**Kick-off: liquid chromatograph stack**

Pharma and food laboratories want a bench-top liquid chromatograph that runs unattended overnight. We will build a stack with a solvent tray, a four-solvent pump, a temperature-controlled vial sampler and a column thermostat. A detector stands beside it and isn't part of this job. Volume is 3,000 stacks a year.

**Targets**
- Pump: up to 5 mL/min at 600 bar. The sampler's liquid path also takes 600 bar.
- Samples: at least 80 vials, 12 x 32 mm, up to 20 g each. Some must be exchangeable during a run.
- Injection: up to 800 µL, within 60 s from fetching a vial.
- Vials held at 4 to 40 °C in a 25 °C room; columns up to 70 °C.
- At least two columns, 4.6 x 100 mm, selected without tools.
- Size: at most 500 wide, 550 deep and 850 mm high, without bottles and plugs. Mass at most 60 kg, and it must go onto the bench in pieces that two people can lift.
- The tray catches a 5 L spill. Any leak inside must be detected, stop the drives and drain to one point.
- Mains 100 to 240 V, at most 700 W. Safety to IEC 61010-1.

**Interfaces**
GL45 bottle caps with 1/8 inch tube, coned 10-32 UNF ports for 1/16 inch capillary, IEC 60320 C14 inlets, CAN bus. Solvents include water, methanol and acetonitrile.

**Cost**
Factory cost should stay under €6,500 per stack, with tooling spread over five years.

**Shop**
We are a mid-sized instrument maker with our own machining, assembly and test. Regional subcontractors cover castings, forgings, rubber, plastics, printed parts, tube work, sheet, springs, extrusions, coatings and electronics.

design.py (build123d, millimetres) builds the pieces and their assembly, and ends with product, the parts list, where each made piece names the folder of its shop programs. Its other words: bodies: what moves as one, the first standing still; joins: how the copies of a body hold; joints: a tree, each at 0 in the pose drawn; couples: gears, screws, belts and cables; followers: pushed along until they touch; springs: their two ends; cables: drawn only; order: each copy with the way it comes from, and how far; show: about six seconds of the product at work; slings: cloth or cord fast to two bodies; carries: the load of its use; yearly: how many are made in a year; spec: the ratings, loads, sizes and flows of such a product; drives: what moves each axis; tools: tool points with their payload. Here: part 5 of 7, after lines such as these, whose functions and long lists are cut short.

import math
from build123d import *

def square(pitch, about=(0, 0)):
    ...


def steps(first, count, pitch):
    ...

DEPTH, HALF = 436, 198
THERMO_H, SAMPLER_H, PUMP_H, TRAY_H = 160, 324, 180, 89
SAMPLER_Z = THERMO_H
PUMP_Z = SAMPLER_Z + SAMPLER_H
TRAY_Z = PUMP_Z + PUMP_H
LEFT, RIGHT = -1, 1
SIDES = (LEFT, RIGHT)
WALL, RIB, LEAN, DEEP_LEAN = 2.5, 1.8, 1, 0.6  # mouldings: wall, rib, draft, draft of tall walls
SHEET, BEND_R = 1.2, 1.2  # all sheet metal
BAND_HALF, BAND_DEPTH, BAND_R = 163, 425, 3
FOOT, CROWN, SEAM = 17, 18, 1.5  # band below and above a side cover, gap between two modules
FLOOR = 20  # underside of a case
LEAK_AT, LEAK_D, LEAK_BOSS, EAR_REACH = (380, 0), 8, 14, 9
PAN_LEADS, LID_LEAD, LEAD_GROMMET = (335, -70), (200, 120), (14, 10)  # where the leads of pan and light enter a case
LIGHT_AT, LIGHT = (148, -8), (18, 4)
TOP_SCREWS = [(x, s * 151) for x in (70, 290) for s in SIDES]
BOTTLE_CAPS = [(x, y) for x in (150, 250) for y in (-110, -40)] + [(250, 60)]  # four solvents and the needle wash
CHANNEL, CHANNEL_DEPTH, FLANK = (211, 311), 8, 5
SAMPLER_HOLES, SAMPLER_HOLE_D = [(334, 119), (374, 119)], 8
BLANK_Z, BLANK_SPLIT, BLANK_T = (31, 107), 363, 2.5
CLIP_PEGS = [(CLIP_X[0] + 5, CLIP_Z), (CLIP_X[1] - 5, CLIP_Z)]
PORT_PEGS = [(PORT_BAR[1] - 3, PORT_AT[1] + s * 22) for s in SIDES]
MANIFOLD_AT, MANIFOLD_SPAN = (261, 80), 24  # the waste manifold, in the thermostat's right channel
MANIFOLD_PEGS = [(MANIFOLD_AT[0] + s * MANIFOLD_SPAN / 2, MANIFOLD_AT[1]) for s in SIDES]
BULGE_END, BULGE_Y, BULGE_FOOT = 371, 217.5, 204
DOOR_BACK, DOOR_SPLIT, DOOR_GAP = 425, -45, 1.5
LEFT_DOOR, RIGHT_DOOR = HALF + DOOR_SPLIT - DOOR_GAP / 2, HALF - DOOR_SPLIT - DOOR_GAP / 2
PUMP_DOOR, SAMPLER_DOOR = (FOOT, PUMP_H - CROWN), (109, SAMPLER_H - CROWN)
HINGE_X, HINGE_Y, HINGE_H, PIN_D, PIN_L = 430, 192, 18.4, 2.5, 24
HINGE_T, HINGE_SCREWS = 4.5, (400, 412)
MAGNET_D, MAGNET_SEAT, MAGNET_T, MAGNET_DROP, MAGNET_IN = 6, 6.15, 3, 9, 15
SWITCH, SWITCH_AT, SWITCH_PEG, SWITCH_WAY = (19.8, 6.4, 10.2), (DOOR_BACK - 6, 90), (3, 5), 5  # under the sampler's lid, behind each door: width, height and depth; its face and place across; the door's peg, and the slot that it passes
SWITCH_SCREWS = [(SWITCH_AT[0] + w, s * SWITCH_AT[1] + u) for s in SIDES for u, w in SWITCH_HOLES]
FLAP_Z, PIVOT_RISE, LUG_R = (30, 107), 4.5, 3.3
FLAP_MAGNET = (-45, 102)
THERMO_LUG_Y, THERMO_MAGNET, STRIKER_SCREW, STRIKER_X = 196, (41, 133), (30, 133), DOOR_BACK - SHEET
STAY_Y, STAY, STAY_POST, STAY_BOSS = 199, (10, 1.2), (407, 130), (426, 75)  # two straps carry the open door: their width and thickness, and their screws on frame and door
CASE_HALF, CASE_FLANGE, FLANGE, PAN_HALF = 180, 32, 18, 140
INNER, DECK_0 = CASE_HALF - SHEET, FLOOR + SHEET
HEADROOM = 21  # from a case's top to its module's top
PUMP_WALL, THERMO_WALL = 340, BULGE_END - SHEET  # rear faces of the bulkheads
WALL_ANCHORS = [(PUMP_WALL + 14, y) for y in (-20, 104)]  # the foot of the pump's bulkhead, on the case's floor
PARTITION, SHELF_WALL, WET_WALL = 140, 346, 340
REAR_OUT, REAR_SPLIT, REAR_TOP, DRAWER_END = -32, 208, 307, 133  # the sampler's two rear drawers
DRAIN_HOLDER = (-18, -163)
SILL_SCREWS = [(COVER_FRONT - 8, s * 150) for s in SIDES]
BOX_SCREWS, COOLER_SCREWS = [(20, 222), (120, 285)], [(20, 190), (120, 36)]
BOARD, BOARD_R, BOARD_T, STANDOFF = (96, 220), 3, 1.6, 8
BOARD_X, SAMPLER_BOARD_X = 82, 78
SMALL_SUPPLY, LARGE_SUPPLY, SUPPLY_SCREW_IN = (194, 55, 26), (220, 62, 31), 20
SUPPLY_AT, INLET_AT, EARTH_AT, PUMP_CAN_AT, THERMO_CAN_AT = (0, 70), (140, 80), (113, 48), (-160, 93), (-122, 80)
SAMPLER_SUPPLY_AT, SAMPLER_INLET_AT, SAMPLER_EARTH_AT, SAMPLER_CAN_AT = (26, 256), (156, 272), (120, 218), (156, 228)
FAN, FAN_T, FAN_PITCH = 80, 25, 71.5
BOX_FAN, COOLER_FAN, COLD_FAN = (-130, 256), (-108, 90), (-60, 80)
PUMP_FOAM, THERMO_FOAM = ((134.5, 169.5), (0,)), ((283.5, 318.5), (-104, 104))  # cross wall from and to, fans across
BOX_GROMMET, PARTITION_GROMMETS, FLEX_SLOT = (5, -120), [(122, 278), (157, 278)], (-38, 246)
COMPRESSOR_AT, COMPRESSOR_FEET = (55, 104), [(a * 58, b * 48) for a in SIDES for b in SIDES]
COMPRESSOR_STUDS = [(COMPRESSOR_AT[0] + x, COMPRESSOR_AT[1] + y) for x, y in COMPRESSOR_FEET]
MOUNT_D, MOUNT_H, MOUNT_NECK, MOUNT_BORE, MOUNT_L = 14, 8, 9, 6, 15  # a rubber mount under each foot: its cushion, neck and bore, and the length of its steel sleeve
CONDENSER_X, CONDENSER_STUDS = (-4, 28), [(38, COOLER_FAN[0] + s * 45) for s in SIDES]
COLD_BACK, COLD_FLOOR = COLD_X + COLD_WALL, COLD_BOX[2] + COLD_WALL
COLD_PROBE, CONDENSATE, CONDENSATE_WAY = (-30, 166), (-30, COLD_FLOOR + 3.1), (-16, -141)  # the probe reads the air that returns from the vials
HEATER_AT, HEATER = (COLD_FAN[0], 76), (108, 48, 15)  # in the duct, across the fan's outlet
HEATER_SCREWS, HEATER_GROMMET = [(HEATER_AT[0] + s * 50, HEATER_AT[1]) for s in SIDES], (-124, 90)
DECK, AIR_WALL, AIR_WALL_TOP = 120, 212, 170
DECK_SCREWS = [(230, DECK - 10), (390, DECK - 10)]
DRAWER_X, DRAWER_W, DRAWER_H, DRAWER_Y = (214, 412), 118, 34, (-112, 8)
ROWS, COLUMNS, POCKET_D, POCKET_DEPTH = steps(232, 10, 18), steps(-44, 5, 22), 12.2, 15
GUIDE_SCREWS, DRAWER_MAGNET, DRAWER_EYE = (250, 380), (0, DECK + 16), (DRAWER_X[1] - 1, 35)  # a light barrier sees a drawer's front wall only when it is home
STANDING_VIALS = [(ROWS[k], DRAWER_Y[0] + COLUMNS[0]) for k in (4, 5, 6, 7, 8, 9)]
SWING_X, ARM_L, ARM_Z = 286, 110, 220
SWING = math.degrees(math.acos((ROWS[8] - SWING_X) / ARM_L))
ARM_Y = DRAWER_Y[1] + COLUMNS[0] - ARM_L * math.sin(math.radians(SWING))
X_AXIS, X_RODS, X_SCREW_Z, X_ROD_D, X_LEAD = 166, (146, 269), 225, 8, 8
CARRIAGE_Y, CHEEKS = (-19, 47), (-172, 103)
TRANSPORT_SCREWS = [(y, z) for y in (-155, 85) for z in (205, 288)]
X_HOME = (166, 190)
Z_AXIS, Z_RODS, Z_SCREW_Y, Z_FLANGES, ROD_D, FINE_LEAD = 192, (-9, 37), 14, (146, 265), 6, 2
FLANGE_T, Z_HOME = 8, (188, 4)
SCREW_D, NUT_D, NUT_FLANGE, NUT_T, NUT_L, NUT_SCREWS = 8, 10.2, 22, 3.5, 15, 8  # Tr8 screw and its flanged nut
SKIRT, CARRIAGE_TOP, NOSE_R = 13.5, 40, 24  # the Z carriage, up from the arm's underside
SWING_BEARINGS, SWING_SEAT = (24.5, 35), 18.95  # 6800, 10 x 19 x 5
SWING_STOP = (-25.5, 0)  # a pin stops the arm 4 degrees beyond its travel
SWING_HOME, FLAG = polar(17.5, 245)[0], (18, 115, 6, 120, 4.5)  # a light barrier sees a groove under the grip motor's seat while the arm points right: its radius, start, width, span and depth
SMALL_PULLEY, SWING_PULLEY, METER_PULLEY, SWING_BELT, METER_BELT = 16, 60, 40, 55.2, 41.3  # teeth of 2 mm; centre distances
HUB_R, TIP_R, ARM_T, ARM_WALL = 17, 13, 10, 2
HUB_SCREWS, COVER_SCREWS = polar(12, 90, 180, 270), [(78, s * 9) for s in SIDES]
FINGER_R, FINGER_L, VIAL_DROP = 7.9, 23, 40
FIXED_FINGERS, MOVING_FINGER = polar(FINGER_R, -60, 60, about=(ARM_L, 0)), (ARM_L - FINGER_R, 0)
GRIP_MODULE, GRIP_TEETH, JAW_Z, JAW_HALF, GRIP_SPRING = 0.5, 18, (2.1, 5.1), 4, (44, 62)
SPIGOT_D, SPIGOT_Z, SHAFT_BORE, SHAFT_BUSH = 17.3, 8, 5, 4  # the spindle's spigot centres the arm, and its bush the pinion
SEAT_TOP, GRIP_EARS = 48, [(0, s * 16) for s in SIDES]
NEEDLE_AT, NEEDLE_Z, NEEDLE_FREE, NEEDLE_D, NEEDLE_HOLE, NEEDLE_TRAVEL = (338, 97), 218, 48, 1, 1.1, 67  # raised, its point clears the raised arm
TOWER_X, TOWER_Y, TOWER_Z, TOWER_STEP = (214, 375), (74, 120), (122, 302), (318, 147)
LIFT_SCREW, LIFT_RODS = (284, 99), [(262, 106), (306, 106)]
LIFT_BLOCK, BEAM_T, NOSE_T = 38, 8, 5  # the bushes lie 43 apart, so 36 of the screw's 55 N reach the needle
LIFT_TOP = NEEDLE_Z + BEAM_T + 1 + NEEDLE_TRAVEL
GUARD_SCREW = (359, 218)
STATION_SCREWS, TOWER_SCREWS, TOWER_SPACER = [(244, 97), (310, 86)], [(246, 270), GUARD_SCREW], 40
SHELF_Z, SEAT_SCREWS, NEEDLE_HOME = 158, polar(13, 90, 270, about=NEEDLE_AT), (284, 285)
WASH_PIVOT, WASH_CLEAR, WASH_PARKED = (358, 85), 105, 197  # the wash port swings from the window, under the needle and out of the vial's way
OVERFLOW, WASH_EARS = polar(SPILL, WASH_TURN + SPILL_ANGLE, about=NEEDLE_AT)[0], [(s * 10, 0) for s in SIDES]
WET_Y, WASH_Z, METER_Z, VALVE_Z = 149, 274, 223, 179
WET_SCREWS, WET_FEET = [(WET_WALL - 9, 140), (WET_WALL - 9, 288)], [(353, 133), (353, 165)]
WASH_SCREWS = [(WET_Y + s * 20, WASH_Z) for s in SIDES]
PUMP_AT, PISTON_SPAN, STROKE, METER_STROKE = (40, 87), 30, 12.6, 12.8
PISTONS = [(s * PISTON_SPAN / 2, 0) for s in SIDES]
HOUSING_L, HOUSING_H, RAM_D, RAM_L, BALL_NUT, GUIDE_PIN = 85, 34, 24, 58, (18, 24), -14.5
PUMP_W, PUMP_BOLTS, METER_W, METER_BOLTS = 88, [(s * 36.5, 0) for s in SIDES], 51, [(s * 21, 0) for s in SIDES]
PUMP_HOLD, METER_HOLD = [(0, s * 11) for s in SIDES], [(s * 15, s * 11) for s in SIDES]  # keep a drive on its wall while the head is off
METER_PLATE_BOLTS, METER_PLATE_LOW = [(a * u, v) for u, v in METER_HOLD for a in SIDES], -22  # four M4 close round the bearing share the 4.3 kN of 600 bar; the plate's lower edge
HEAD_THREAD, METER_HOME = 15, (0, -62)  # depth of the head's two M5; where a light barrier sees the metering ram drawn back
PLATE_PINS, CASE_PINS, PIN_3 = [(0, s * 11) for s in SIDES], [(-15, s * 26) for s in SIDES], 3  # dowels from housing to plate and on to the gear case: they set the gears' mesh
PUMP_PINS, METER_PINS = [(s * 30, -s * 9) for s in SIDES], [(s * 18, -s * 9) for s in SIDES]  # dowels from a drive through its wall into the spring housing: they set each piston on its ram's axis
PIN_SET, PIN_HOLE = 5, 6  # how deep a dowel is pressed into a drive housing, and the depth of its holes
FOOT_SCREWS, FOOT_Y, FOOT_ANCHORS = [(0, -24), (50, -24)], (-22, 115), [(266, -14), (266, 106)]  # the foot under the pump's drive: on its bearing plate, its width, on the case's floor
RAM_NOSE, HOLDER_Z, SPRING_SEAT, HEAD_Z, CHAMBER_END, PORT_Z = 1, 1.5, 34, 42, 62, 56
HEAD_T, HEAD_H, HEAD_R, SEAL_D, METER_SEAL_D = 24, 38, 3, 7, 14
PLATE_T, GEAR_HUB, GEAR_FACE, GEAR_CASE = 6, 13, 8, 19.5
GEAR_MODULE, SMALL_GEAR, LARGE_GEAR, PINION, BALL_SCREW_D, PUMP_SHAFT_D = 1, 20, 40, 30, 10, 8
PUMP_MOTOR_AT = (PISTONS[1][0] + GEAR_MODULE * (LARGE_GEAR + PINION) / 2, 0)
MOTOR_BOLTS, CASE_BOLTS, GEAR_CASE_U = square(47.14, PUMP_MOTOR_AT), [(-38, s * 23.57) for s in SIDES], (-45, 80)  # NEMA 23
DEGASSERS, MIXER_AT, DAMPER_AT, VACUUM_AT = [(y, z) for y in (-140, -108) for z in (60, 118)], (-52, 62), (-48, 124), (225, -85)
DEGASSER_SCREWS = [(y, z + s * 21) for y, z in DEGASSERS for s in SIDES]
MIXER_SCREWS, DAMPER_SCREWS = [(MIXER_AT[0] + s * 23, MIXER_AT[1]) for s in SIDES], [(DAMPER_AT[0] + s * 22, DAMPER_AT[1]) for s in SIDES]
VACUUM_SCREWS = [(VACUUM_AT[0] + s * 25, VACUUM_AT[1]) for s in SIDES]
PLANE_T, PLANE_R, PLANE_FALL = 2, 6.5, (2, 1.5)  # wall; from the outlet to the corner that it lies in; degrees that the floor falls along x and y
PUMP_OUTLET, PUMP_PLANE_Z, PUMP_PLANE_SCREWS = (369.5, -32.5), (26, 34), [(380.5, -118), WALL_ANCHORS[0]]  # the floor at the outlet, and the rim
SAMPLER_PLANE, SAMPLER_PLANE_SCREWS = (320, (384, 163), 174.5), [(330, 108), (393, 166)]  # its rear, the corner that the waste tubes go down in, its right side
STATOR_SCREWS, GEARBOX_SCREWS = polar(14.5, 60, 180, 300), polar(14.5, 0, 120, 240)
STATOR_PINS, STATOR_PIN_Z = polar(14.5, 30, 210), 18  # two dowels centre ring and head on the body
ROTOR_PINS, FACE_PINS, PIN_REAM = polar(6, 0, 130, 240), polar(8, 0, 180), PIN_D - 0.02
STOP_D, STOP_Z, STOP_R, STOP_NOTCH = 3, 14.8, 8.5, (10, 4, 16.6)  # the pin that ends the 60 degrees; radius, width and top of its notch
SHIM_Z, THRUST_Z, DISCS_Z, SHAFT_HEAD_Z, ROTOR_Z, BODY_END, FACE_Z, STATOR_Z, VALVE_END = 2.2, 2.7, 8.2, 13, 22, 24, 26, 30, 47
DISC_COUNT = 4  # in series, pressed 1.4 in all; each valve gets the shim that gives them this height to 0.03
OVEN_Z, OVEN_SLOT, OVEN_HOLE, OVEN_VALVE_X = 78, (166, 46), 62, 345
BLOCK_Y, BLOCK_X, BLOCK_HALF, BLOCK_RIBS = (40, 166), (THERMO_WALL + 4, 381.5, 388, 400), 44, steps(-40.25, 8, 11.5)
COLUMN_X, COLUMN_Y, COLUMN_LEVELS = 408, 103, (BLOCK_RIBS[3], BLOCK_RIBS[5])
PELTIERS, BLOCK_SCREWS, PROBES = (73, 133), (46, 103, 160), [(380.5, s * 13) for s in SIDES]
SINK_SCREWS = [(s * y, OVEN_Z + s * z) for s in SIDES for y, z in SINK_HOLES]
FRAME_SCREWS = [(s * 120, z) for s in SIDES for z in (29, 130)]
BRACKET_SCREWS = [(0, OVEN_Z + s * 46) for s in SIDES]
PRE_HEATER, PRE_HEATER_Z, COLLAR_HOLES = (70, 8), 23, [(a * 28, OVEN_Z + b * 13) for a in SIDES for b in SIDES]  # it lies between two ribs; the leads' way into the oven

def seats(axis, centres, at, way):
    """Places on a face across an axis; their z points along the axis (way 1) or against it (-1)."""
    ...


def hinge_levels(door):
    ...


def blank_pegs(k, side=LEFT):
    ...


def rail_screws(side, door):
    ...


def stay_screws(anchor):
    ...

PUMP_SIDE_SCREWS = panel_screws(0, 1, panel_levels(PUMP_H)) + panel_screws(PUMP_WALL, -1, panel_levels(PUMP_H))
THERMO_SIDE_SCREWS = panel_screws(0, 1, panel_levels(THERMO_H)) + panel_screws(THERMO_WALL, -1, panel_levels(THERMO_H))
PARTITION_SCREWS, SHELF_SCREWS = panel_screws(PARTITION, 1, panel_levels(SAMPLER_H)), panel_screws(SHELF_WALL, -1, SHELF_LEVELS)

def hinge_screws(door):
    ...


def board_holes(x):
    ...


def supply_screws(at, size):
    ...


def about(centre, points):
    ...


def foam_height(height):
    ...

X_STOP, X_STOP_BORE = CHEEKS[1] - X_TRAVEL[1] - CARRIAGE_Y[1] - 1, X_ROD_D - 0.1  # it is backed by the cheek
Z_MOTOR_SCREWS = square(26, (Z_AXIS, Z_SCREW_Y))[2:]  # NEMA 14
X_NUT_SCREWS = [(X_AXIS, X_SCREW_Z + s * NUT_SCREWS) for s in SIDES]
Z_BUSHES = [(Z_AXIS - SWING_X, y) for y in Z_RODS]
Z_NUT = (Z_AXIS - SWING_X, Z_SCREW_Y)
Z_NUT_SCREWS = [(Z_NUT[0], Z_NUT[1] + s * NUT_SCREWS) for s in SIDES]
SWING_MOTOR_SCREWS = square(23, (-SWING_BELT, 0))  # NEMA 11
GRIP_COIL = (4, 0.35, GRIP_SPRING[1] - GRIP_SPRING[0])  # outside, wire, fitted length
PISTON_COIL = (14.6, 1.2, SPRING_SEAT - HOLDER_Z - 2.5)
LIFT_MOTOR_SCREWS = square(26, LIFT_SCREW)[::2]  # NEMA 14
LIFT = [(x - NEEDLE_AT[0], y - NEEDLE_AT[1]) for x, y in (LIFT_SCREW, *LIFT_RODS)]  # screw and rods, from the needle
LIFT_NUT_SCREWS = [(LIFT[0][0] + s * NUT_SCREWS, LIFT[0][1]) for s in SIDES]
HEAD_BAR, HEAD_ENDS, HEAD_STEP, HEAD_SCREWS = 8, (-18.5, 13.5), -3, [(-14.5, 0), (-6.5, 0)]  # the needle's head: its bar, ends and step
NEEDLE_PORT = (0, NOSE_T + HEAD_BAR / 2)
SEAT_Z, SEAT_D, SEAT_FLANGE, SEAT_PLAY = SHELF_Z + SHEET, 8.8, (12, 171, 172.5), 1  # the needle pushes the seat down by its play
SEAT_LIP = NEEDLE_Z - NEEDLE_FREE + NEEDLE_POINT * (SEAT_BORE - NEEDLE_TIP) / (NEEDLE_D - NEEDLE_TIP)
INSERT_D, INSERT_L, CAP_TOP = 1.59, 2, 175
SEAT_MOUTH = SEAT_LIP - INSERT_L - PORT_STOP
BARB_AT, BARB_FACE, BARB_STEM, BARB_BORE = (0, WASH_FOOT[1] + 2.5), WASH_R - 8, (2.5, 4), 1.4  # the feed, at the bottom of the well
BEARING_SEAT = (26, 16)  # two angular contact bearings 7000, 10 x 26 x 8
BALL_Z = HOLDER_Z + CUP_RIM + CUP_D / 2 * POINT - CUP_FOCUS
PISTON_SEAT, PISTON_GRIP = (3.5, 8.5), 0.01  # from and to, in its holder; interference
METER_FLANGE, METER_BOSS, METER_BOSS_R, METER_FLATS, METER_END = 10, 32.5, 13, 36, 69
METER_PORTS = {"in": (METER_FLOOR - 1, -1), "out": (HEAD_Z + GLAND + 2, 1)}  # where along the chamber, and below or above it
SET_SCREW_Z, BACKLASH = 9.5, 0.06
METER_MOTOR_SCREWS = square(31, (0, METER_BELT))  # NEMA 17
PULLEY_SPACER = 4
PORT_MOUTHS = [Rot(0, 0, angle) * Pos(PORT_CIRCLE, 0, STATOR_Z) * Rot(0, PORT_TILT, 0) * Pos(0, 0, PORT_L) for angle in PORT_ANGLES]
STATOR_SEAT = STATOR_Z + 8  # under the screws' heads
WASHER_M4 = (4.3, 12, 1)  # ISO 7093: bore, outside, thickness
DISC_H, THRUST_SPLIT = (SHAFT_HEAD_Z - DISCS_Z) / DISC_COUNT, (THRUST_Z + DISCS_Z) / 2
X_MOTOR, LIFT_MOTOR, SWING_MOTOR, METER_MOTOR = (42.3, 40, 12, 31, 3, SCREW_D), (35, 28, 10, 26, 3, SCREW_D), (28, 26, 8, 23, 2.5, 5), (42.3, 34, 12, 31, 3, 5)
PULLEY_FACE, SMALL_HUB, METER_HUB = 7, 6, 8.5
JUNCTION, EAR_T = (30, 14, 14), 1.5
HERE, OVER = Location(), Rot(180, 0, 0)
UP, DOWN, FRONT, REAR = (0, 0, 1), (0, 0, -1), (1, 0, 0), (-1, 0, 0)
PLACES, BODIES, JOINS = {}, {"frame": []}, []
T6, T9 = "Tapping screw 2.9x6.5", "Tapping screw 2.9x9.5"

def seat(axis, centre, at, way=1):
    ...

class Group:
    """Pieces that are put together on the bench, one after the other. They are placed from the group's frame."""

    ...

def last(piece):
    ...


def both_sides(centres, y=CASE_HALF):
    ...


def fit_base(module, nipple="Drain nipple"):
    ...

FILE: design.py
def fit_top(module, height, lid, holder=False, cooled=False):
    plate = Group(f"{module.name} lid", module.at * Pos(0, 0, height - HEADROOM))
    sheet = plate.put(lid)
    plate.put("Small grommet", Pos(*LID_LEAD), snap=sheet)
    if cooled:
        plate.put("Lid insulation", glue=sheet)
        plate.put("Door switch", [seat("x", (s * SWITCH_AT[1], -SWITCH[1] / 2), SWITCH_AT[0]) for s in SIDES], DOWN)
        plate.put("Tapping screw 2.2x9.5", seats("z", SWITCH_SCREWS, -SWITCH[1], -1))
    module.add(plate, UP)
    top = Group(f"{module.name} top", module.at * Pos(0, 0, height))
    cover = top.put("Top cover")
    top.put("Status light", seat("x", LIGHT_AT, BAND_DEPTH - 0.15), snap=cover)
    if holder:
        top.put("Controller holder", way=FRONT, weld=cover)
    module.add(top, UP)
    module.put(T9, seats("z", TOP_SCREWS, height - HEADROOM + SHEET + WALL, 1))
    return cover


def fit_board(group, name, x, floor):
    group.put(name, Pos(x, 0, floor + STANDOFF))
    group.put("Pan screw M3x6", seats("z", board_holes(x), floor + STANDOFF + BOARD_T, 1))


def fit_case(module):
    case = module.put(f"{module.name} case")
    module.put("Small grommet", Pos(*PAN_LEADS, FLOOR), snap=case)
    return case


def fit_barrier(group, place, screw=T6):
    barrier = group.put("Light barrier", place)
    group.put(screw, place * Pos(EAR_REACH, 0, EAR_T))
    return barrier


def fit_pegged(group, piece, place, side, pegs, back):
    """Its pegs pass through a side cover, whose inner face lies at y = back."""
    name = group.put(piece, place, (0, side, 0))
    group.put("Push-on ring", seats("y", pegs, side * back, -side), clamp=name)


def fit_standoffs(group, sheet, x, floor):
    group.put("Standoff", seats("z", board_holes(x), floor, 1), DOWN, press=sheet)


def fit_mains(group, panel, x, supply, size, supply_at, inlet_at, earth_at, can):
    group.put("Stud", seat("x", earth_at, x), REAR, press=panel)
    group.put("Earth tag", seat("x", earth_at, x + SHEET))
    group.put("Lock nut", seat("x", earth_at, x + SHEET + 0.8))
    group.put(supply, seat("x", supply_at, x + SHEET))
    group.put("Pan screw M3x6", seats("x", supply_screws(supply_at, size), x, -1))
    group.put("Mains inlet", seat("x", inlet_at, x, -1) * Rot(0, 0, 180), snap=panel)
    group.put("CAN socket", can, snap=panel)


def fit_rear_panel(module, can_at):
    rear = Group(f"{module.name} rear", module.at)
    panel = rear.put(f"{module.name} rear panel")
    fit_mains(rear, panel, 0, "Power supply 200 W", SMALL_SUPPLY, SUPPLY_AT, INLET_AT, EARTH_AT, seat("x", can_at, 0, -1))
    module.add(rear, REAR)


def fit_foam(module, height, wall, fans):
    middle = DECK_0 + foam_height(height)
    pack = Group(f"{module.name} foam pack", module.at)
    pack.put(f"{module.name} foam", Pos(0, 0, middle))
    pack.put("Fan", seats("x", [(y, middle) for y in fans], (sum(wall) + FAN_T) / 2, -1), UP)
    pack.put(f"{module.name} foam", Pos(0, 0, middle) * OVER, UP)
    module.add(pack, REAR)


def fit_fan(group, at, face, way):
    """It stands on a wall's face, on the side that way says."""
    group.put("Fan", seat("x", at, face, way))
    group.put("Fan screw", seats("x", square(FAN_PITCH, at), face - way * SHEET, -way))


def side_name(side):
    return "left" if side == LEFT else "right"


def fit_hinges(module, door):
    hinges = {}
    for s in SIDES:
        for z in hinge_levels(door):
            hinges[s, z] = module.put("Door hinge", Pos(0, 0, z) * (OVER if s == LEFT else HERE), (0, s, 0))
    module.put(T9, both_sides(hinge_screws(door), CASE_HALF + HINGE_T))
    return hinges


DOOR_CATCHES = {}


def fit_doors(module, door, hinges):
    for s, rail, length in ((LEFT, "Short rail", LEFT_DOOR), (RIGHT, "Long rail", RIGHT_DOOR)):
        name = f"{module.name.lower()} door {side_name(s)}"
        leaf = Group(name, module.at, name)
        pane = leaf.put(f"{module.name} pane {side_name(s)}")
        DOOR_CATCHES[name] = [leaf.put("Magnet", seat("x", (s * (HALF - length + MAGNET_IN), door[1] - MAGNET_DROP), DOOR_BACK), REAR, glue=pane), last("Lid")]
        leaf.put(rail, [Pos(0, s * HALF, z) * (HERE if s == LEFT else OVER) for z in hinge_levels(door)], FRONT, glue=pane)
        leaf.put("Tapping screw 2.2x6.5", seats("x", rail_screws(s, door), DOOR_BACK + 2, -1))
        module.add(leaf, FRONT)
        for z, way in zip(hinge_levels(door), (DOWN, UP)):
            module.put("Grooved pin 2.5x24", Pos(HINGE_X, s * HINGE_Y, z - PIN_L / 2), way, press=hinges[s, z])


# ---------------------------------------------------------------- valves and rams
FITTINGS = {}  # by the port that each sits in


def fit_valve(group, name, at, plugged=None):
    """On a wall that lies behind z = 0. plugged: the port that takes no capillary. Returns its frame."""
    valve = group.within(group.at * at)
    valve.put("Valve motor", Pos(0, 0, -SHEET), DOWN, unit=[("Valve motor shaft", name)])
    body = valve.put("Valve body")
    valve.put("Cap screw M3x25", seats("z", GEARBOX_SCREWS, BODY_END - 4, 1))
    valve.put("Shim")
    valve.put("Thrust bearing race", unit=[("Thrust bearing cage", name)])
    valve.put("Disc spring", [Pos(0, 0, z) * turn for z in steps(DISCS_Z + DISC_H, DISC_COUNT // 2, 2 * DISC_H) for turn in (OVER, HERE)], UP, name)
    valve.put("Dowel 2.5x16", seats("z", STATOR_PINS, STATOR_PIN_Z, 1), press=body)
    valve.put("Dowel 3x10", seat("y", (0, STOP_Z), STOP_R), press=body, travel=12)
    rotor = Group(f"{name} rotor", valve.at, name)
    shaft = rotor.put("Valve shaft")
    rotor.put("Valve pin", seats("z", ROTOR_PINS, ROTOR_Z - 4, 1), press=shaft)
    rotor.put("Rotor seal")
    valve.add(rotor, UP)
    valve.put("Isolation seal", Pos(0, 0, ROTOR_Z + 0.1))
    valve.put("Stator ring")
    stator = Group(f"{name} stator", valve.at)
    head = stator.put("Stator head")
    stator.put("Valve pin", seats("z", FACE_PINS, STATOR_Z - 2, 1), DOWN, press=head)
    stator.put("Stator face", way=DOWN)
    valve.add(stator, UP)
    valve.put("Cap screw M4x20", seats("z", STATOR_SCREWS, STATOR_SEAT, 1))
    for number, mouth in enumerate(PORT_MOUTHS, 1):
        FITTINGS[name, number] = valve.put("Plug" if number == plugged else "Fitting", mouth, travel=20)
    return valve.at


def ram_drive(name, at, rams, bolts, kind, head_pins, pins=None):
    """rams: each one's name and place; kind: of their screws."""
    drive = Group(f"{name} drive", at)
    housing = drive.put(f"{name} drive housing")
    drive.put("Dowel 3x10", seats("z", head_pins, -PIN_SET, 1), press=housing)
    for ram_name, place, turn in rams:
        screw = f"{ram_name} screw"
        slider, spindle = Group(f"{ram_name} ram", at * place, ram_name), Group(f"{ram_name} spindle", at * place)
        ram = slider.put("Ram")
        slider.put("Ball", Pos(0, 0, BALL_Z), press=ram)
        shaft = spindle.put(f"{kind} screw", Rot(0, 0, turn), DOWN, screw, unit=[(f"{kind} nut", ram_name)])
        for z in (BEARING_SEAT[1] / 2 - HOUSING_L, -HOUSING_L):  # the screw's tip stands on the anvil
            spindle.put("Bearing 7000 outer", Pos(0, 0, z), DOWN, unit=[("Bearing 7000 inner", screw)], press=housing)
            JOINS.append([last("Bearing 7000 inner"), shaft, "press"])
        spindle.add(slider, UP)
        JOINS.append([last(f"{kind} nut"), ram, "glue"])
        drive.add(spindle, DOWN)
        drive.put("Dowel 4x12", place * seat("y", (0, GUIDE_PIN), 4.5), body=ram_name, press=ram)
    if pins:
        drive.put("Dowel 3x10", seats("z", pins, PIN_SET - HOUSING_L, -1), press=housing)
    drive.put(f"{name} bearing plate", Pos(0, 0, -HOUSING_L), DOWN)
    drive.put("Cap screw M4x14", seats("z", bolts, -HOUSING_L - PLATE_T, -1))
    return drive


def fit_head(group, name, kind, at, rams, hold):
    """Pistons, springs, guides and seals, under the head."""
    head = group.within(at)
    head.put("Pan screw M3x6", seats("z", hold, SHEET, 1))
    for ram_name, place, _ in rams:
        piston = Group(f"{ram_name} piston", at * place * Pos(0, 0, HOLDER_Z), f"{ram_name} piston")
        foot = piston.put(f"{kind} holder")
        piston.put(f"{name} piston", Pos(0, 0, PISTON_SEAT[0]), press=foot)
        head.add(piston, UP)
        head.put(f"{kind} spring", place * Pos(0, 0, SPRING_SEAT - PISTON_COIL[2]))
    head.put(f"{name} spring housing")
    head.put(f"{kind} guide", [place * Pos(0, 0, HEAD_Z - 5) for _, place, _ in rams])
    head.put(f"{kind} seal", [place * Pos(0, 0, HEAD_Z + 2) for _, place, _ in rams])
    head.put(f"{name} head")
    return head


def fit_set_screw(group, place, z, shaft_r, body, length=4):
    """Set with thread locker, once the wheel is on its shaft"""
    group.put(f"Set screw M3x{length}", place * seat("y", (0, z), shaft_r + length), body=body)


# ---------------------------------------------------------------- column thermostat
thermostat = Group("Thermostat", HERE)
case_1 = fit_case(thermostat)
fit_standoffs(thermostat, case_1, BOARD_X, FLOOR)
fit_foam(thermostat, THERMO_H, *THERMO_FOAM)
fit_base(thermostat, "Twin nipple")
fit_board(thermostat, "Thermostat board", BOARD_X, FLOOR)
fit_rear_panel(thermostat, THERMO_CAN_AT)
ZONES = [Pos(0, 0, OVEN_Z) * turn for turn in (OVER, HERE)]
oven = Group("oven wall", HERE)
oven_wall = oven.put("Thermostat bulkhead")
oven.put("Heat sink", ZONES, REAR)
oven.put("Cap screw M3x8", seats("x", SINK_SCREWS, BULGE_END, 1))
oven.put("Valve collar", way=REAR, glue=oven_wall)
bracket = Group("column valve bracket", HERE)
bracket.put("Valve bracket")
COLUMN_VALVE = fit_valve(bracket, "column valve", seat("x", (0, OVEN_Z), OVEN_VALVE_X))
oven.add(bracket, REAR)
oven.put(T6, seats("x", BRACKET_SCREWS, BULGE_END, 1))
thermostat.add(oven, FRONT)
thermostat.put(T6, both_sides(THERMO_SIDE_SCREWS))
oven_frame = thermostat.put("Thermostat frame", way=FRONT)
thermostat.put(T6, seats("x", FRAME_SCREWS, BULGE_END + WALL, 1))
lining = Group("oven lining", HERE)
oven_liner = lining.put("Oven liner")
lining.put("Oven gutter", way=FRONT, glue=oven_liner)
thermostat.add(lining, FRONT)
JOINS.append([oven_liner, oven_frame, "glue"])  # pushed in and taped
striker = thermostat.put("Door striker", way=FRONT)
thermostat.put(T6, [seat("x", STRIKER_SCREW, DOOR_BACK), *seats("x", stay_screws(STAY_POST), STAY_POST[0] + STAY[1], 1)])
for side, zone in zip(SIDES, ZONES):
    thermostat.put("Peltier element", [zone * place for place in seats("x", [(y, 0) for y in PELTIERS], THERMO_WALL, 1)], glue=f"Heat sink-{1 if side == LEFT else 2}")  # bedded in thermal paste, and clamped by the block
    heater = Group(f"{side_name(side)} block", zone)
    block = heater.put("Thermal block")
    for piece, at in zip(("Thermistor probe", "Thermal cut-out"), PROBES):
        heater.put(piece, seat("y", at, BLOCK_Y[0] + 12, -1), glue=block)
    thermostat.add(heater, FRONT)
    thermostat.put("Cap screw M4x25", [zone * place for place in seats("x", [(y, 0) for y in BLOCK_SCREWS], BLOCK_X[2], 1)])
    thermostat.put("Pre-heater", seat("x", (side * COLUMN_Y, OVEN_Z - PRE_HEATER_Z), BLOCK_X[2]) * Rot(0, 0, -90 * side))
    thermostat.put("Cap screw M3x14", seats("x", [(side * y, OVEN_Z - PRE_HEATER_Z) for y in PELTIERS], BLOCK_X[2] + PRE_HEATER[1], 1))
    for level in COLUMN_LEVELS:
        clips = [thermostat.put("Column clip", Pos(COLUMN_X, side * COLUMN_Y + s * 28, OVEN_Z + level), FRONT, clamp=block) for s in SIDES]
        column = thermostat.put("Column", seat("y", (COLUMN_X, OVEN_Z + level), side * COLUMN_Y, side), FRONT)
        JOINS += [[clip, column, "clamp"] for clip in clips]
fit_top(thermostat, THERMO_H, "Thermostat lid")
thermostat.put("Thermostat cover left", way=(0, LEFT, 0), snap=case_1)
flank = Group("thermostat side right", HERE)
JOINS.append([flank.put("Thermostat cover right"), case_1, "snap"])
fit_pegged(flank, "Waste manifold", seat("y", MANIFOLD_AT, HALF - CHANNEL_DEPTH) * Rot(0, 0, 180), RIGHT, MANIFOLD_PEGS, HALF - CHANNEL_DEPTH - WALL)
thermostat.add(flank, (0, RIGHT, 0))
OVEN_PIVOT = (HINGE_X, FOOT + PIVOT_RISE)
leaf = Group("thermostat door", HERE, "thermostat door")
oven_door = leaf.put("Thermostat door")
oven_magnet = leaf.put("Magnet", seat("x", THERMO_MAGNET, DOOR_BACK), REAR, glue=oven_door)
leaf.put("Door insulation", way=REAR, glue=oven_door)
leaf.put(T6, seats("x", stay_screws(STAY_BOSS), STAY_BOSS[0] - STAY[1], -1))
thermostat.add(leaf, FRONT)
thermostat.put("Dowel 2.5x16", both_sides([OVEN_PIVOT], THERMO_LUG_Y - 2), body="thermostat door", glue=oven_door)
for side in SIDES:  # with the door open, each strap goes under its two screws
    thermostat.wind("Door stay", Pos(0, side * STAY_Y, 0), "tied")

# ---------------------------------------------------------------- the sampler's arm
SAMPLER = Pos(0, 0, SAMPLER_Z)
X_FRAME, Z_FRAME = SAMPLER * Pos(0, ARM_Y, 0), SAMPLER * Pos(SWING_X, ARM_Y, ARM_Z)
ARM_FRAME = Z_FRAME * Rot(0, 0, SWING)
FINGER_Z, PULLEY_Z = -FINGER_L, ARM_T + ARM_WALL + 3

hand = Group("gripper", ARM_FRAME, "arm")
arm = hand.put("Arm")
jaw = hand.put("Jaw", body="jaw")
hand.put("Grip spring", seat("x", (0, ARM_WALL + GRIP_COIL[0] / 2 + 0.05), GRIP_SPRING[0]), UP)
for pin, at, body, join in [*(("Dowel", at, "arm", {"glue": arm}) for at in FIXED_FINGERS), ("Grooved pin", MOVING_FINGER, "jaw", {"press": jaw})]:
    finger = hand.put(f"{pin} 2.5x32", Pos(*at, FINGER_Z), DOWN, body, **join)
    hand.put("Finger sleeve", Pos(*at, FINGER_Z), DOWN, body, press=finger)
hand.put("Arm cover")
hand.put("Tapping screw 2.2x9.5", seats("z", COVER_SCREWS, 0, -1))

boom = Group("boom", Z_FRAME, "z carriage")
z_carriage = boom.put("Z carriage")
boom.put("Bush 6", seats("z", Z_BUSHES, CARRIAGE_TOP, 1) + seats("z", Z_BUSHES, SKIRT, -1), press=z_carriage)
boom.put("Z nut", seat("z", Z_NUT, SKIRT, -1))
boom.put(T9, seats("z", Z_NUT_SCREWS, SKIRT - NUT_T, -1))
boom.put("Bearing 6800 outer", Pos(0, 0, SWING_BEARINGS[0]), DOWN, unit=[("Bearing 6800 inner", "arm")], press=z_carriage)
swing_home = fit_barrier(boom, seat("z", SWING_HOME, CARRIAGE_TOP - 3, -1) * Rot(0, 0, 180))
boom.put("Dowel 4x20", Pos(*SWING_STOP, SKIRT - 10), DOWN, glue=z_carriage)
SWING_ROTOR = Pos(-SWING_BELT, 0, CARRIAGE_TOP) * OVER
boom.put("Swing motor", SWING_ROTOR, UP, unit=[("Swing motor shaft", "swing rotor")])
boom.put("Cap screw M2.5x6", seats("z", SWING_MOTOR_SCREWS, CARRIAGE_TOP - 3, -1))
drive_pulley = Group("swing pulley", Z_FRAME * SWING_ROTOR * Pos(0, 0, CARRIAGE_TOP - PULLEY_Z - 15) * Rot(0, 0, -90 + 180 / SMALL_PULLEY), "swing rotor")
drive_pulley.put("Pulley 16")
fit_set_screw(drive_pulley, HERE, SMALL_HUB / 2, 2.5, "swing rotor")
boom.add(drive_pulley, DOWN)
hub = Group("swing hub", ARM_FRAME, "arm")
spindle = hub.put("Swing spindle")
hub.put("Shaft bush", Pos(0, 0, SPIGOT_Z), DOWN, press=spindle)
hub.put("Pulley 60", Pos(0, 0, PULLEY_Z))
boom.add(hub, DOWN)  # a tube through the empty upper seat backs the lower bearing's inner ring
boom.put("Bearing 6800 outer", Pos(0, 0, SWING_BEARINGS[1]), UP, unit=[("Bearing 6800 inner", "arm")], press=z_carriage)  # pressed on both rings, with spindle and carriage on the anvil
boom.wind("Swing belt", Pos(0, 0, PULLEY_Z + 1 + PULLEY_FACE / 2))
JOINS += [[f"Bearing 6800 inner-{k}", spindle, "press"] for k in (1, 2)]
turret = boom.within(ARM_FRAME, "arm")
turret.put("Grip motor seat")
turret.put("Set screw M3x12", seat("x", (0, SEAT_TOP - 3.3), 17))
turret.put("Grip motor", Pos(0, 0, SEAT_TOP) * OVER, UP, unit=[("Grip motor shaft", "grip rotor")])
turret.put("Pan screw M3x6", seats("z", GRIP_EARS, SEAT_TOP + 1, 1))
turret.put("Grip pinion", Pos(0, 0, ARM_WALL + 0.3), DOWN, "grip rotor", press="Grip motor shaft-1")
turret.add(hand, DOWN)
turret.put("Cap screw M3x20", seats("z", HUB_SCREWS, 0, -1))

mast = Group("mast", X_FRAME, "x carriage")
x_carriage = mast.put("X carriage")
for s, y in zip(SIDES, CARRIAGE_Y):
    mast.put("Bush 8", seats("y", [(X_AXIS, z) for z in X_RODS], y, s), press=x_carriage)
mast.put("X nut", seat("y", (X_AXIS, X_SCREW_Z), CARRIAGE_Y[1]))
mast.put("Cap screw M3x10", seats("y", X_NUT_SCREWS, CARRIAGE_Y[1] + NUT_T, 1))
mast.put("Flex junction", seat("x", (Z_SCREW_Y, FLEX_SLOT[1] + 2), X_AXIS - 3, -1), glue=x_carriage)
z_home = fit_barrier(mast, Pos(*Z_HOME, Z_FLANGES[1] + FLANGE_T) * Rot(0, 0, 180))
column_z = boom.within(X_FRAME, "x carriage")
column_z.put("Z rod", seats("z", [(Z_AXIS, y) for y in Z_RODS], Z_FLANGES[0], 1))
column_z.put("Z stop", Pos(Z_AXIS, Z_RODS[0], Z_FLANGES[0]), DOWN)
mast.add(boom, FRONT)
for z, way in ((Z_FLANGES[0] - FLANGE_T, -1), (Z_FLANGES[1] + FLANGE_T, 1)):
    mast.put("Cap screw M3x14", seats("z", [(Z_AXIS, y) for y in Z_RODS], z, way))
Z_ROTOR = Pos(Z_AXIS, Z_SCREW_Y, Z_FLANGES[0] - FLANGE_T) * Rot(0, 0, 180)
mast.put("Z motor", Z_ROTOR, DOWN, unit=[("Z screw", "z rotor")])
mast.put("Cap screw M3x12", seats("z", Z_MOTOR_SCREWS, Z_FLANGES[0], 1), travel=30)
rails = mast.within(SAMPLER)
rails.put("X rod", seats("y", [(X_AXIS, z) for z in X_RODS], CHEEKS[0], 1))
rails.put("X stop", seat("y", (X_AXIS, X_RODS[0]), CHEEKS[1] - X_STOP), press="X rod-1")

gantry = Group("gantry", SAMPLER)
gantry.put("Transport frame")
x_home = fit_barrier(gantry, seat("y", X_HOME, CHEEKS[0] - SHEET, -1))
gantry.add(mast, FRONT)
for s, y in zip(SIDES, CHEEKS):
    gantry.put("Cap screw M4x10", seats("y", [(X_AXIS, z) for z in X_RODS], y + s * SHEET, s))

X_ROTOR = seat("y", (X_AXIS, X_SCREW_Z), CHEEKS[1] + SHEET, -1) * Rot(0, 0, 180)
gantry.put("X motor", X_ROTOR, (0, 1, 0), unit=[("X screw", "x rotor")])
gantry.put("Cap screw M3x5", seats("y", square(X_MOTOR[3], (X_AXIS, X_SCREW_Z)), CHEEKS[1], -1), travel=30)
transport = Group("transport", SAMPLER)
partition = transport.put("Partition")
transport.put("Grommet", seats("x", PARTITION_GROMMETS, PARTITION, 1), snap=partition)
transport.put("Small grommet", seat("x", HEATER_GROMMET, PARTITION), snap=partition)
fit_fan(transport, COLD_FAN, PARTITION, -1)
transport.add(gantry, FRONT)
transport.put(T6, seats("x", TRANSPORT_SCREWS, PARTITION + 2 * SHEET, 1))
transport.put("Partition insulation", way=REAR, glue=partition)
transport.put("Air duct", way=DOWN, glue=partition)
transport.put("Heater", seat("x", HEATER_AT, PARTITION + SHEET), (1, 0, -1))  # aslant through the duct's open bottom
transport.put("Pan screw M3x6", seats("x", HEATER_SCREWS, PARTITION, -1))

# ---------------------------------------------------------------- needle station, wet side and deck
NEEDLE_FRAME = SAMPLER * Pos(*NEEDLE_AT, NEEDLE_Z)
lift = Group("needle lift", NEEDLE_FRAME, "needle")
needle_arm = lift.put("Needle arm")
lift.put("Bush 6", seats("z", LIFT[1:], BEAM_T, 1) + seats("z", LIFT[1:], -LIFT_BLOCK, -1), press=needle_arm)
lift.put("Needle nut", seat("z", LIFT[0], -LIFT_BLOCK, -1))
lift.put("Cap screw M3x10", seats("z", LIFT_NUT_SCREWS, -LIFT_BLOCK - NUT_T, -1))
lift.put("Needle rod", seats("z", LIFT[1:], DECK + SHEET - NEEDLE_Z, 1), body="frame")
station = Group("needle station", SAMPLER)
station.put("Needle frame")
needle_home = fit_barrier(station, seat("y", NEEDLE_HOME, TOWER_Y[1]))
WASH_AXIS = Pos(*WASH_PIVOT, 0) * Rot(0, 0, WASH_PARKED)
station.put("Wash port motor", Pos(*WASH_PIVOT, SHELF_Z), DOWN, unit=[("Wash port shaft", "wash port")])
station.put("Cap screw M2.5x6", seats("z", about(WASH_PIVOT, WASH_EARS), SEAT_Z, 1))
station.put("Seat spring", Pos(*NEEDLE_AT, SEAT_Z))
socket_body = Group("needle seat", SAMPLER * Pos(*NEEDLE_AT), "needle seat")
socket_body.put("Needle seat")
seat_insert = socket_body.put("Seat insert", Pos(0, 0, SEAT_LIP - INSERT_L), DOWN)
station.add(socket_body, UP)
station.put("Seat cap")
station.put(T6, seats("z", SEAT_SCREWS, SEAT_Z + WALL, 1))
FITTINGS["needle", "seat"] = station.put("Fitting", seat("z", NEEDLE_AT, SEAT_MOUTH, -1), body="needle seat")
well = Group("wash port", SAMPLER * WASH_AXIS, "wash port")
wash_port = well.put("Wash port")
well.put("Hose barb", seat("x", BARB_AT, BARB_FACE, -1), press=wash_port)
station.add(well, UP)
JOINS.append([wash_port, "Wash port shaft-1", "press"])
station.add(lift, (0, -1, 0))
for z, way in ((DECK, -1), (LIFT_TOP + SHEET, 1)):
    station.put("Cap screw M3x8", seats("z", LIFT_RODS, z, way))
LIFT_ROTOR = Pos(*LIFT_SCREW, DECK) * Rot(0, 0, -90)
station.put("Needle motor", LIFT_ROTOR, DOWN, unit=[("Needle screw", "needle rotor")])
station.put("Cap screw M3x5", seats("z", LIFT_MOTOR_SCREWS, DECK + SHEET, 1), travel=30)
probe = Group("needle and head", NEEDLE_FRAME, "needle")
needle_head = probe.put("Needle head")
needle = probe.put("Needle", way=DOWN, weld=needle_head)
station.add(probe, UP)
holder_side = station.within(NEEDLE_FRAME, "needle")
holder_side.put("Cap screw M3x8", seats("z", HEAD_SCREWS, BEAM_T, 1))
FITTINGS["needle", "head"] = holder_side.put("Fitting", seat("x", NEEDLE_PORT, HEAD_ENDS[1]))
station.put("Tower spacer", seats("y", TOWER_SCREWS, TOWER_Y[1] - SHEET, -1))
station.put("Pan screw M3x6", seats("y", TOWER_SCREWS, TOWER_Y[1], 1))
station.put("Tower cover", way=(0, -1, 0))
station.put("Vial guard", way=(0, -1, 0))
station.put("Cap screw M3x10", seat("y", TOWER_SCREWS[0], TOWER_Y[0], -1))
station.put("Cap screw M3x12", seat("y", GUARD_SCREW, TOWER_Y[0] - 2, -1))

METER = SAMPLER * seat("x", (WET_Y, METER_Z), WET_WALL)
METER_RAMS = [("metering", HERE, 0)]
meter = ram_drive("Metering", METER, METER_RAMS, METER_PLATE_BOLTS, "Metering", METER_PINS)
meter_home = fit_barrier(meter, seat("y", METER_HOME, -HOUSING_H / 2, -1), "Pan screw M3x6")
METER_ROTOR = Pos(0, METER_BELT, -HOUSING_L) * Rot(0, 180, 0)
meter.put("Metering motor", METER_ROTOR * Rot(0, 0, 180), UP, unit=[("Metering motor shaft", "metering rotor")])
meter.put("Washer M3", seats("z", METER_MOTOR_SCREWS, -HOUSING_L - PLATE_T, -1))
meter.put("Cap screw M3x10", seats("z", METER_MOTOR_SCREWS, -HOUSING_L - PLATE_T - 0.5, -1))
meter.put("Pulley spacer", Pos(0, 0, -HOUSING_L - PULLEY_SPACER), DOWN, "metering screw")
METER_WHEEL = Pos(0, 0, -HOUSING_L - PULLEY_SPACER) * Rot(0, 180, 0)
for piece, place, hub_l, r, body in (("Pulley 40", METER_WHEEL, METER_HUB, 4.5, "metering screw"), ("Pulley 16", METER_ROTOR * Pos(0, 0, PULLEY_SPACER + METER_HUB - SMALL_HUB), SMALL_HUB, 2.5, "metering rotor")):
    wheel = Group(f"{body} pulley", METER * place, body)
    wheel.put(piece)
    fit_set_screw(wheel, HERE, hub_l / 2, r, body)
    meter.add(wheel, DOWN)
meter.wind("Metering belt", METER_WHEEL * Pos(0, 0, METER_HUB + 1 + PULLEY_FACE / 2) * Rot(0, 0, -90))
wet = Group("wet side", SAMPLER)
wet.put("Wet wall")
INJECTION_VALVE = fit_valve(wet, "injection valve", seat("x", (WET_Y, VALVE_Z), WET_WALL + SHEET), plugged=3)
wet.add(meter, REAR)
meter_head = fit_head(wet, "Metering", "Metering", METER, METER_RAMS, METER_HOLD)
meter_head.put("Cap screw M5x65", seats("z", METER_BOLTS, HEAD_Z + METER_FLANGE, 1))
for name, (z, s) in METER_PORTS.items():
    FITTINGS["metering", name] = meter_head.put("Fitting", seat("y", (0, z), s * METER_FLATS / 2, s))
WASH = seat("x", (WET_Y, WASH_Z), WET_WALL + SHEET)
wet.put("Wash pump", WASH, unit=[("Wash rotor", "wash rotor")])
wet.put(T6, seats("x", WASH_SCREWS, WET_WALL + SHEET + 2, 1))

chamber = Group("chamber floor", SAMPLER)
deck = chamber.put("Deck")
chamber.put("Drawer guide", [Pos(0, y, 0) for y in DRAWER_Y])
chamber.put(T6, seats("z", [(GUIDE_SCREWS[1], y) for y in DRAWER_Y], DECK + SHEET, 1))
drawer_eyes = [fit_barrier(chamber, seat("z", (DRAWER_EYE[0], DRAWER_EYE[1] + y), DECK - SHEET, -1) * Rot(0, 0, 180)) for y in DRAWER_Y]
chamber.put("Deck insulation", way=DOWN, glue=deck)
chamber.put("Sampler leak plane")
chamber.add(wet, REAR)
chamber.add(station, UP)
chamber.put(T6, seats("z", STATION_SCREWS + WET_FEET + SAMPLER_PLANE_SCREWS, DECK - SHEET, -1))

# ---------------------------------------------------------------- cooler, electronics and the sampler as a whole
cooler = Group("cooler", SAMPLER)
cooler_box = cooler.put("Cooler box")
for stud, centres in (("Long stud", COMPRESSOR_STUDS), ("Stud", CONDENSER_STUDS)):
    cooler.put(stud, seats("z", centres, DECK_0, 1), DOWN, press=cooler_box)
cooler.put("Small grommet", Pos(*CONDENSATE_WAY, DECK_0), snap=cooler_box)
fit_fan(cooler, COOLER_FAN, REAR_OUT + SHEET, 1)
cooler.put("Condenser", Pos(0, COOLER_FAN[0], 0))
cushioned = Group("compressor on its mounts", SAMPLER * Pos(*COMPRESSOR_AT, DECK_0 + SHEET))
compressor = cushioned.put("Compressor", Pos(0, 0, MOUNT_H))
cushioned.put("Compressor mount", seats("z", COMPRESSOR_FEET, 0, 1), DOWN, unit=[("Mount sleeve", None)], snap=compressor)
cooler.add(cushioned, UP)
cooler.put("Washer M4", seats("z", COMPRESSOR_STUDS, DECK_0 + SHEET + MOUNT_L, 1))
cooler.put("Lock nut", seats("z", COMPRESSOR_STUDS, DECK_0 + SHEET + MOUNT_L + WASHER_M4[2], 1) + seats("z", CONDENSER_STUDS, DECK_0 + SHEET + 2, 1))
cold_box = cooler.put("Cold box", glue=cooler_box)
cooler.put("Thermistor probe", seat("x", COLD_PROBE, COLD_BACK + 8, -1), FRONT, glue=cold_box)
coil_pack = Group("evaporator and baffle", SAMPLER)
evaporator = coil_pack.put("Evaporator")
coil_pack.put("Air baffle", glue=evaporator)
cooler.add(coil_pack, FRONT)
JOINS.append([evaporator, cold_box, "glue"])  # bedded in the foam, which is taped to the floor
cooler.put("Drain holder", way=DOWN)
cooler.put(T6, seat("z", DRAIN_HOLDER, DECK_0 - WALL, -1))

electronics = Group("electronics", SAMPLER)
box = electronics.put("Electronics box")
fit_standoffs(electronics, box, SAMPLER_BOARD_X, REAR_SPLIT)
electronics.put("Grommet", Pos(*BOX_GROMMET, REAR_SPLIT), snap=box)
fit_fan(electronics, BOX_FAN, REAR_OUT + SHEET, 1)
fit_mains(electronics, box, REAR_OUT, "Power supply 350 W", LARGE_SUPPLY, SAMPLER_SUPPLY_AT, SAMPLER_INLET_AT, SAMPLER_EARTH_AT, seat("x", SAMPLER_CAN_AT, REAR_OUT, -1) * Rot(0, 0, 90))
fit_board(electronics, "Sampler board", SAMPLER_BOARD_X, REAR_SPLIT)
electronics.put("Box gasket", way=FRONT, glue=box)

sampler = Group("Sampler", SAMPLER)
case_2 = fit_case(sampler)
sampler_base = fit_base(sampler)
sampler.put("Duct mat", glue=case_2)
sampler.add(transport, REAR)
sampler.add(cooler, REAR)
sampler.add(electronics, REAR)
sampler.add(chamber, FRONT)
sampler.put(T6, seats("z", [(GUIDE_SCREWS[0], y) for y in DRAWER_Y], DECK + SHEET, 1), travel=30)
sampler.put("Small grommet", seat("y", SAMPLER_HOLES[1], INNER), snap=case_2)
sampler.put("Shelf wall", way=FRONT)
sampler.put("Shelf sill", way=FRONT)
sampler.put(T6, seats("z", SILL_SCREWS, DECK_0 + WALL, 1), travel=60)
sampler.put(T6, both_sides(PARTITION_SCREWS + SHELF_SCREWS + DECK_SCREWS + BOX_SCREWS + COOLER_SCREWS) + seats("y", WET_SCREWS, CASE_HALF, 1))
DRAWER_CATCHES = []
for side, y in zip(SIDES, DRAWER_Y):
    drawer = Group(f"{side_name(side)} drawer", SAMPLER * Pos(0, y, 0), f"{side_name(side)} drawer")
    DRAWER_CATCHES.append([drawer.put("Magnet", seat("x", DRAWER_MAGNET, AIR_WALL + SHEET), REAR, glue=drawer.put("Vial drawer")), deck])
    sampler.add(drawer, FRONT)
for at in STANDING_VIALS:
    sampler.put("Vial", Pos(*at, DECK + DRAWER_H - POCKET_DEPTH), body="left drawer", unit=[("Vial cap", "left drawer")], rests="Vial drawer-1", travel=30)
held = sampler.within(ARM_FRAME, "arm")
held.put("Vial", Pos(ARM_L, 0, -VIAL_DROP), DOWN, unit=[("Vial cap", "arm")], travel=20)
fit_top(sampler, SAMPLER_H, "Lid", holder=True, cooled=True)
sampler_hinges = fit_hinges(sampler, SAMPLER_DOOR)
for side in SIDES:
    sampler.put(f"Side insulation {side_name(side)}", way=(0, side, 0), glue=case_2)
    flank = Group(f"sampler side {side_name(side)}", SAMPLER)
    cover = flank.put(f"Sampler cover {side_name(side)}")
    for k, piece in enumerate(("Rear blank", "Front blank")):
        fit_pegged(flank, piece, HERE if side == LEFT else Pos(0, 0, sum(BLANK_Z)) * OVER, side, blank_pegs(k, side), HALF - BLANK_T - 2)
    if side == RIGHT:
        flank.put("Side window", way=(0, -1, 0), glue=cover)
    sampler.add(flank, (0, side, 0))
    JOINS.append([cover, case_2, "snap"])
fit_doors(sampler, SAMPLER_DOOR, sampler_hinges)
FLAP_PIVOT = (HINGE_X, FLAP_Z[0] + PIVOT_RISE)
leaf = Group("flap", SAMPLER, "flap")
flap = leaf.put("Sampler flap")
flap_magnet = leaf.put("Magnet", seat("x", FLAP_MAGNET, DOOR_BACK), REAR, glue=flap)
sampler.add(leaf, FRONT)
sampler.put("Dowel 2.5x24", both_sides([FLAP_PIVOT], HALF - PIN_L), body="flap", glue=flap)

# ---------------------------------------------------------------- pump
PUMP = Pos(0, 0, PUMP_Z)
RAMS = PUMP * seat("x", PUMP_AT, PUMP_WALL)
PUMP_RAMS = [("first", Pos(*PISTONS[0]), 0), ("second", Pos(*PISTONS[1]), 180 / LARGE_GEAR)]
pump_drive = ram_drive("Pump", RAMS, PUMP_RAMS, PUMP_BOLTS, "Ball", PUMP_PINS, PLATE_PINS)
for (name, place, turn), piece in zip(PUMP_RAMS, ("Small gear", "Large gear")):
    wheel = Group(piece.lower(), RAMS * place * Pos(0, 0, -HOUSING_L) * Rot(0, 0, turn), f"{name} screw")
    wheel.put(piece)
    fit_set_screw(wheel, HERE, -SET_SCREW_Z, 4.5, f"{name} screw")
    pump_drive.add(wheel, DOWN)
CASE_Z = -HOUSING_L - PLATE_T
casing = Group("gear case", RAMS * Pos(0, 0, CASE_Z))
casing.put("Dowel 3x10", seats("z", CASE_PINS, -5, 1), press=casing.put("Gear case"))
pump_drive.add(casing, DOWN)
pump_drive.put("Cap screw M4x25", seats("z", CASE_BOLTS, CASE_Z - GEAR_CASE, -1))
motor = Group("pump motor", RAMS * Pos(*PUMP_MOTOR_AT, 0))
motor.put("Pump motor", Pos(0, 0, CASE_Z - GEAR_CASE), unit=[("Pump motor shaft", "pump rotor")])
motor.put("Motor pinion", Pos(0, 0, -HOUSING_L), body="pump rotor")
fit_set_screw(motor, Pos(0, 0, -HOUSING_L), -SET_SCREW_Z, 3.5, "pump rotor")
pump_drive.add(motor, DOWN)
pump_drive.put("Cap screw M4x30", seats("z", MOTOR_BOLTS, CASE_Z - GEAR_CASE - 5, -1))
pump_drive.within(PUMP).put("Drive foot", way=DOWN)
pump_drive.put("Pan screw M3x6", seats("z", FOOT_SCREWS, SHEET - HOUSING_L, 1))

wall = Group("pump wall", PUMP)
wall.put("Pump bulkhead")
wall.add(pump_drive, REAR)
pump_head = fit_head(wall, "Pump", "Piston", RAMS, PUMP_RAMS, PUMP_HOLD)
pump_head.put("Cap screw M5x70", seats("z", PUMP_BOLTS, HEAD_Z + HEAD_T - 5, 1))
for piece, (u, _), way in (("Inlet valve", PISTONS[0], -1), ("Outlet valve", PISTONS[0], 1), ("Fitting", PISTONS[1], -1), ("Purge valve", PISTONS[1], 1)):
    pump_head.put(piece, seat("y", (u, PORT_Z), way * HEAD_H / 2, way))
FITTINGS["pump", "second chamber"] = last("Fitting")
for piece, centres in (("Degasser", DEGASSERS), ("Mixing valve", [MIXER_AT]), ("Damper", [DAMPER_AT])):
    wall.put(piece, seats("x", centres, PUMP_WALL, 1), REAR)
wall.put("Pan screw M3x6", seats("x", DEGASSER_SCREWS + MIXER_SCREWS + DAMPER_SCREWS, PUMP_WALL + SHEET, 1))

pump = Group("Pump", PUMP)
case_3 = fit_case(pump)
fit_standoffs(pump, case_3, BOARD_X, FLOOR)
fit_foam(pump, PUMP_H, *PUMP_FOAM)
pump.put("Vacuum pump", Pos(*VACUUM_AT, DECK_0))
pump.put("Pan screw M3x6", seats("z", VACUUM_SCREWS, FLOOR, -1))
pump_base = fit_base(pump)
fit_board(pump, "Pump board", BOARD_X, FLOOR)
fit_rear_panel(pump, PUMP_CAN_AT)
pump.add(wall, FRONT)
pump.put(T6, both_sides(PUMP_SIDE_SCREWS) + seats("z", FOOT_ANCHORS + WALL_ANCHORS[1:], DECK_0 + SHEET, 1))
pump.put("Pump leak plane", way=FRONT)
for screw, at, z in zip((T6, T9), PUMP_PLANE_SCREWS, (DECK_0, DECK_0 + SHEET)):
    pump.put(screw, seat("z", at, z + PLANE_T))
fit_top(pump, PUMP_H, "Lid")
pump_hinges = fit_hinges(pump, PUMP_DOOR)
flank = Group("pump side left", PUMP)
JOINS.append([flank.put("Pump cover left"), case_3, "snap"])
fit_pegged(flank, "Tube port", HERE, LEFT, PORT_PEGS, HALF - WALL)
fit_pegged(flank, "Tube clip", HERE, LEFT, CLIP_PEGS, HALF - CHANNEL_DEPTH - WALL)
pump.add(flank, (0, LEFT, 0))
pump.put("Pump cover right", way=(0, RIGHT, 0), snap=case_3)
fit_doors(pump, PUMP_DOOR, pump_hinges)

# ---------------------------------------------------------------- the stack
TRAY = Pos(0, 0, TRAY_Z)
stack = thermostat.within(HERE)
stack.add(sampler, UP)
stack.add(pump, UP)
JOINS += [[sampler_base, "Top cover-1", "rests"], [pump_base, "Top cover-2", "rests"]]
tray = stack.put("Tray", TRAY, rests="Top cover-3")
liner = stack.put("Tray liner", TRAY, rests=tray)
stack.put("Bottle cap", [TRAY * place for place in seats("z", BOTTLE_CAPS, SEAM + 2 * WALL, 1)], rests=liner)
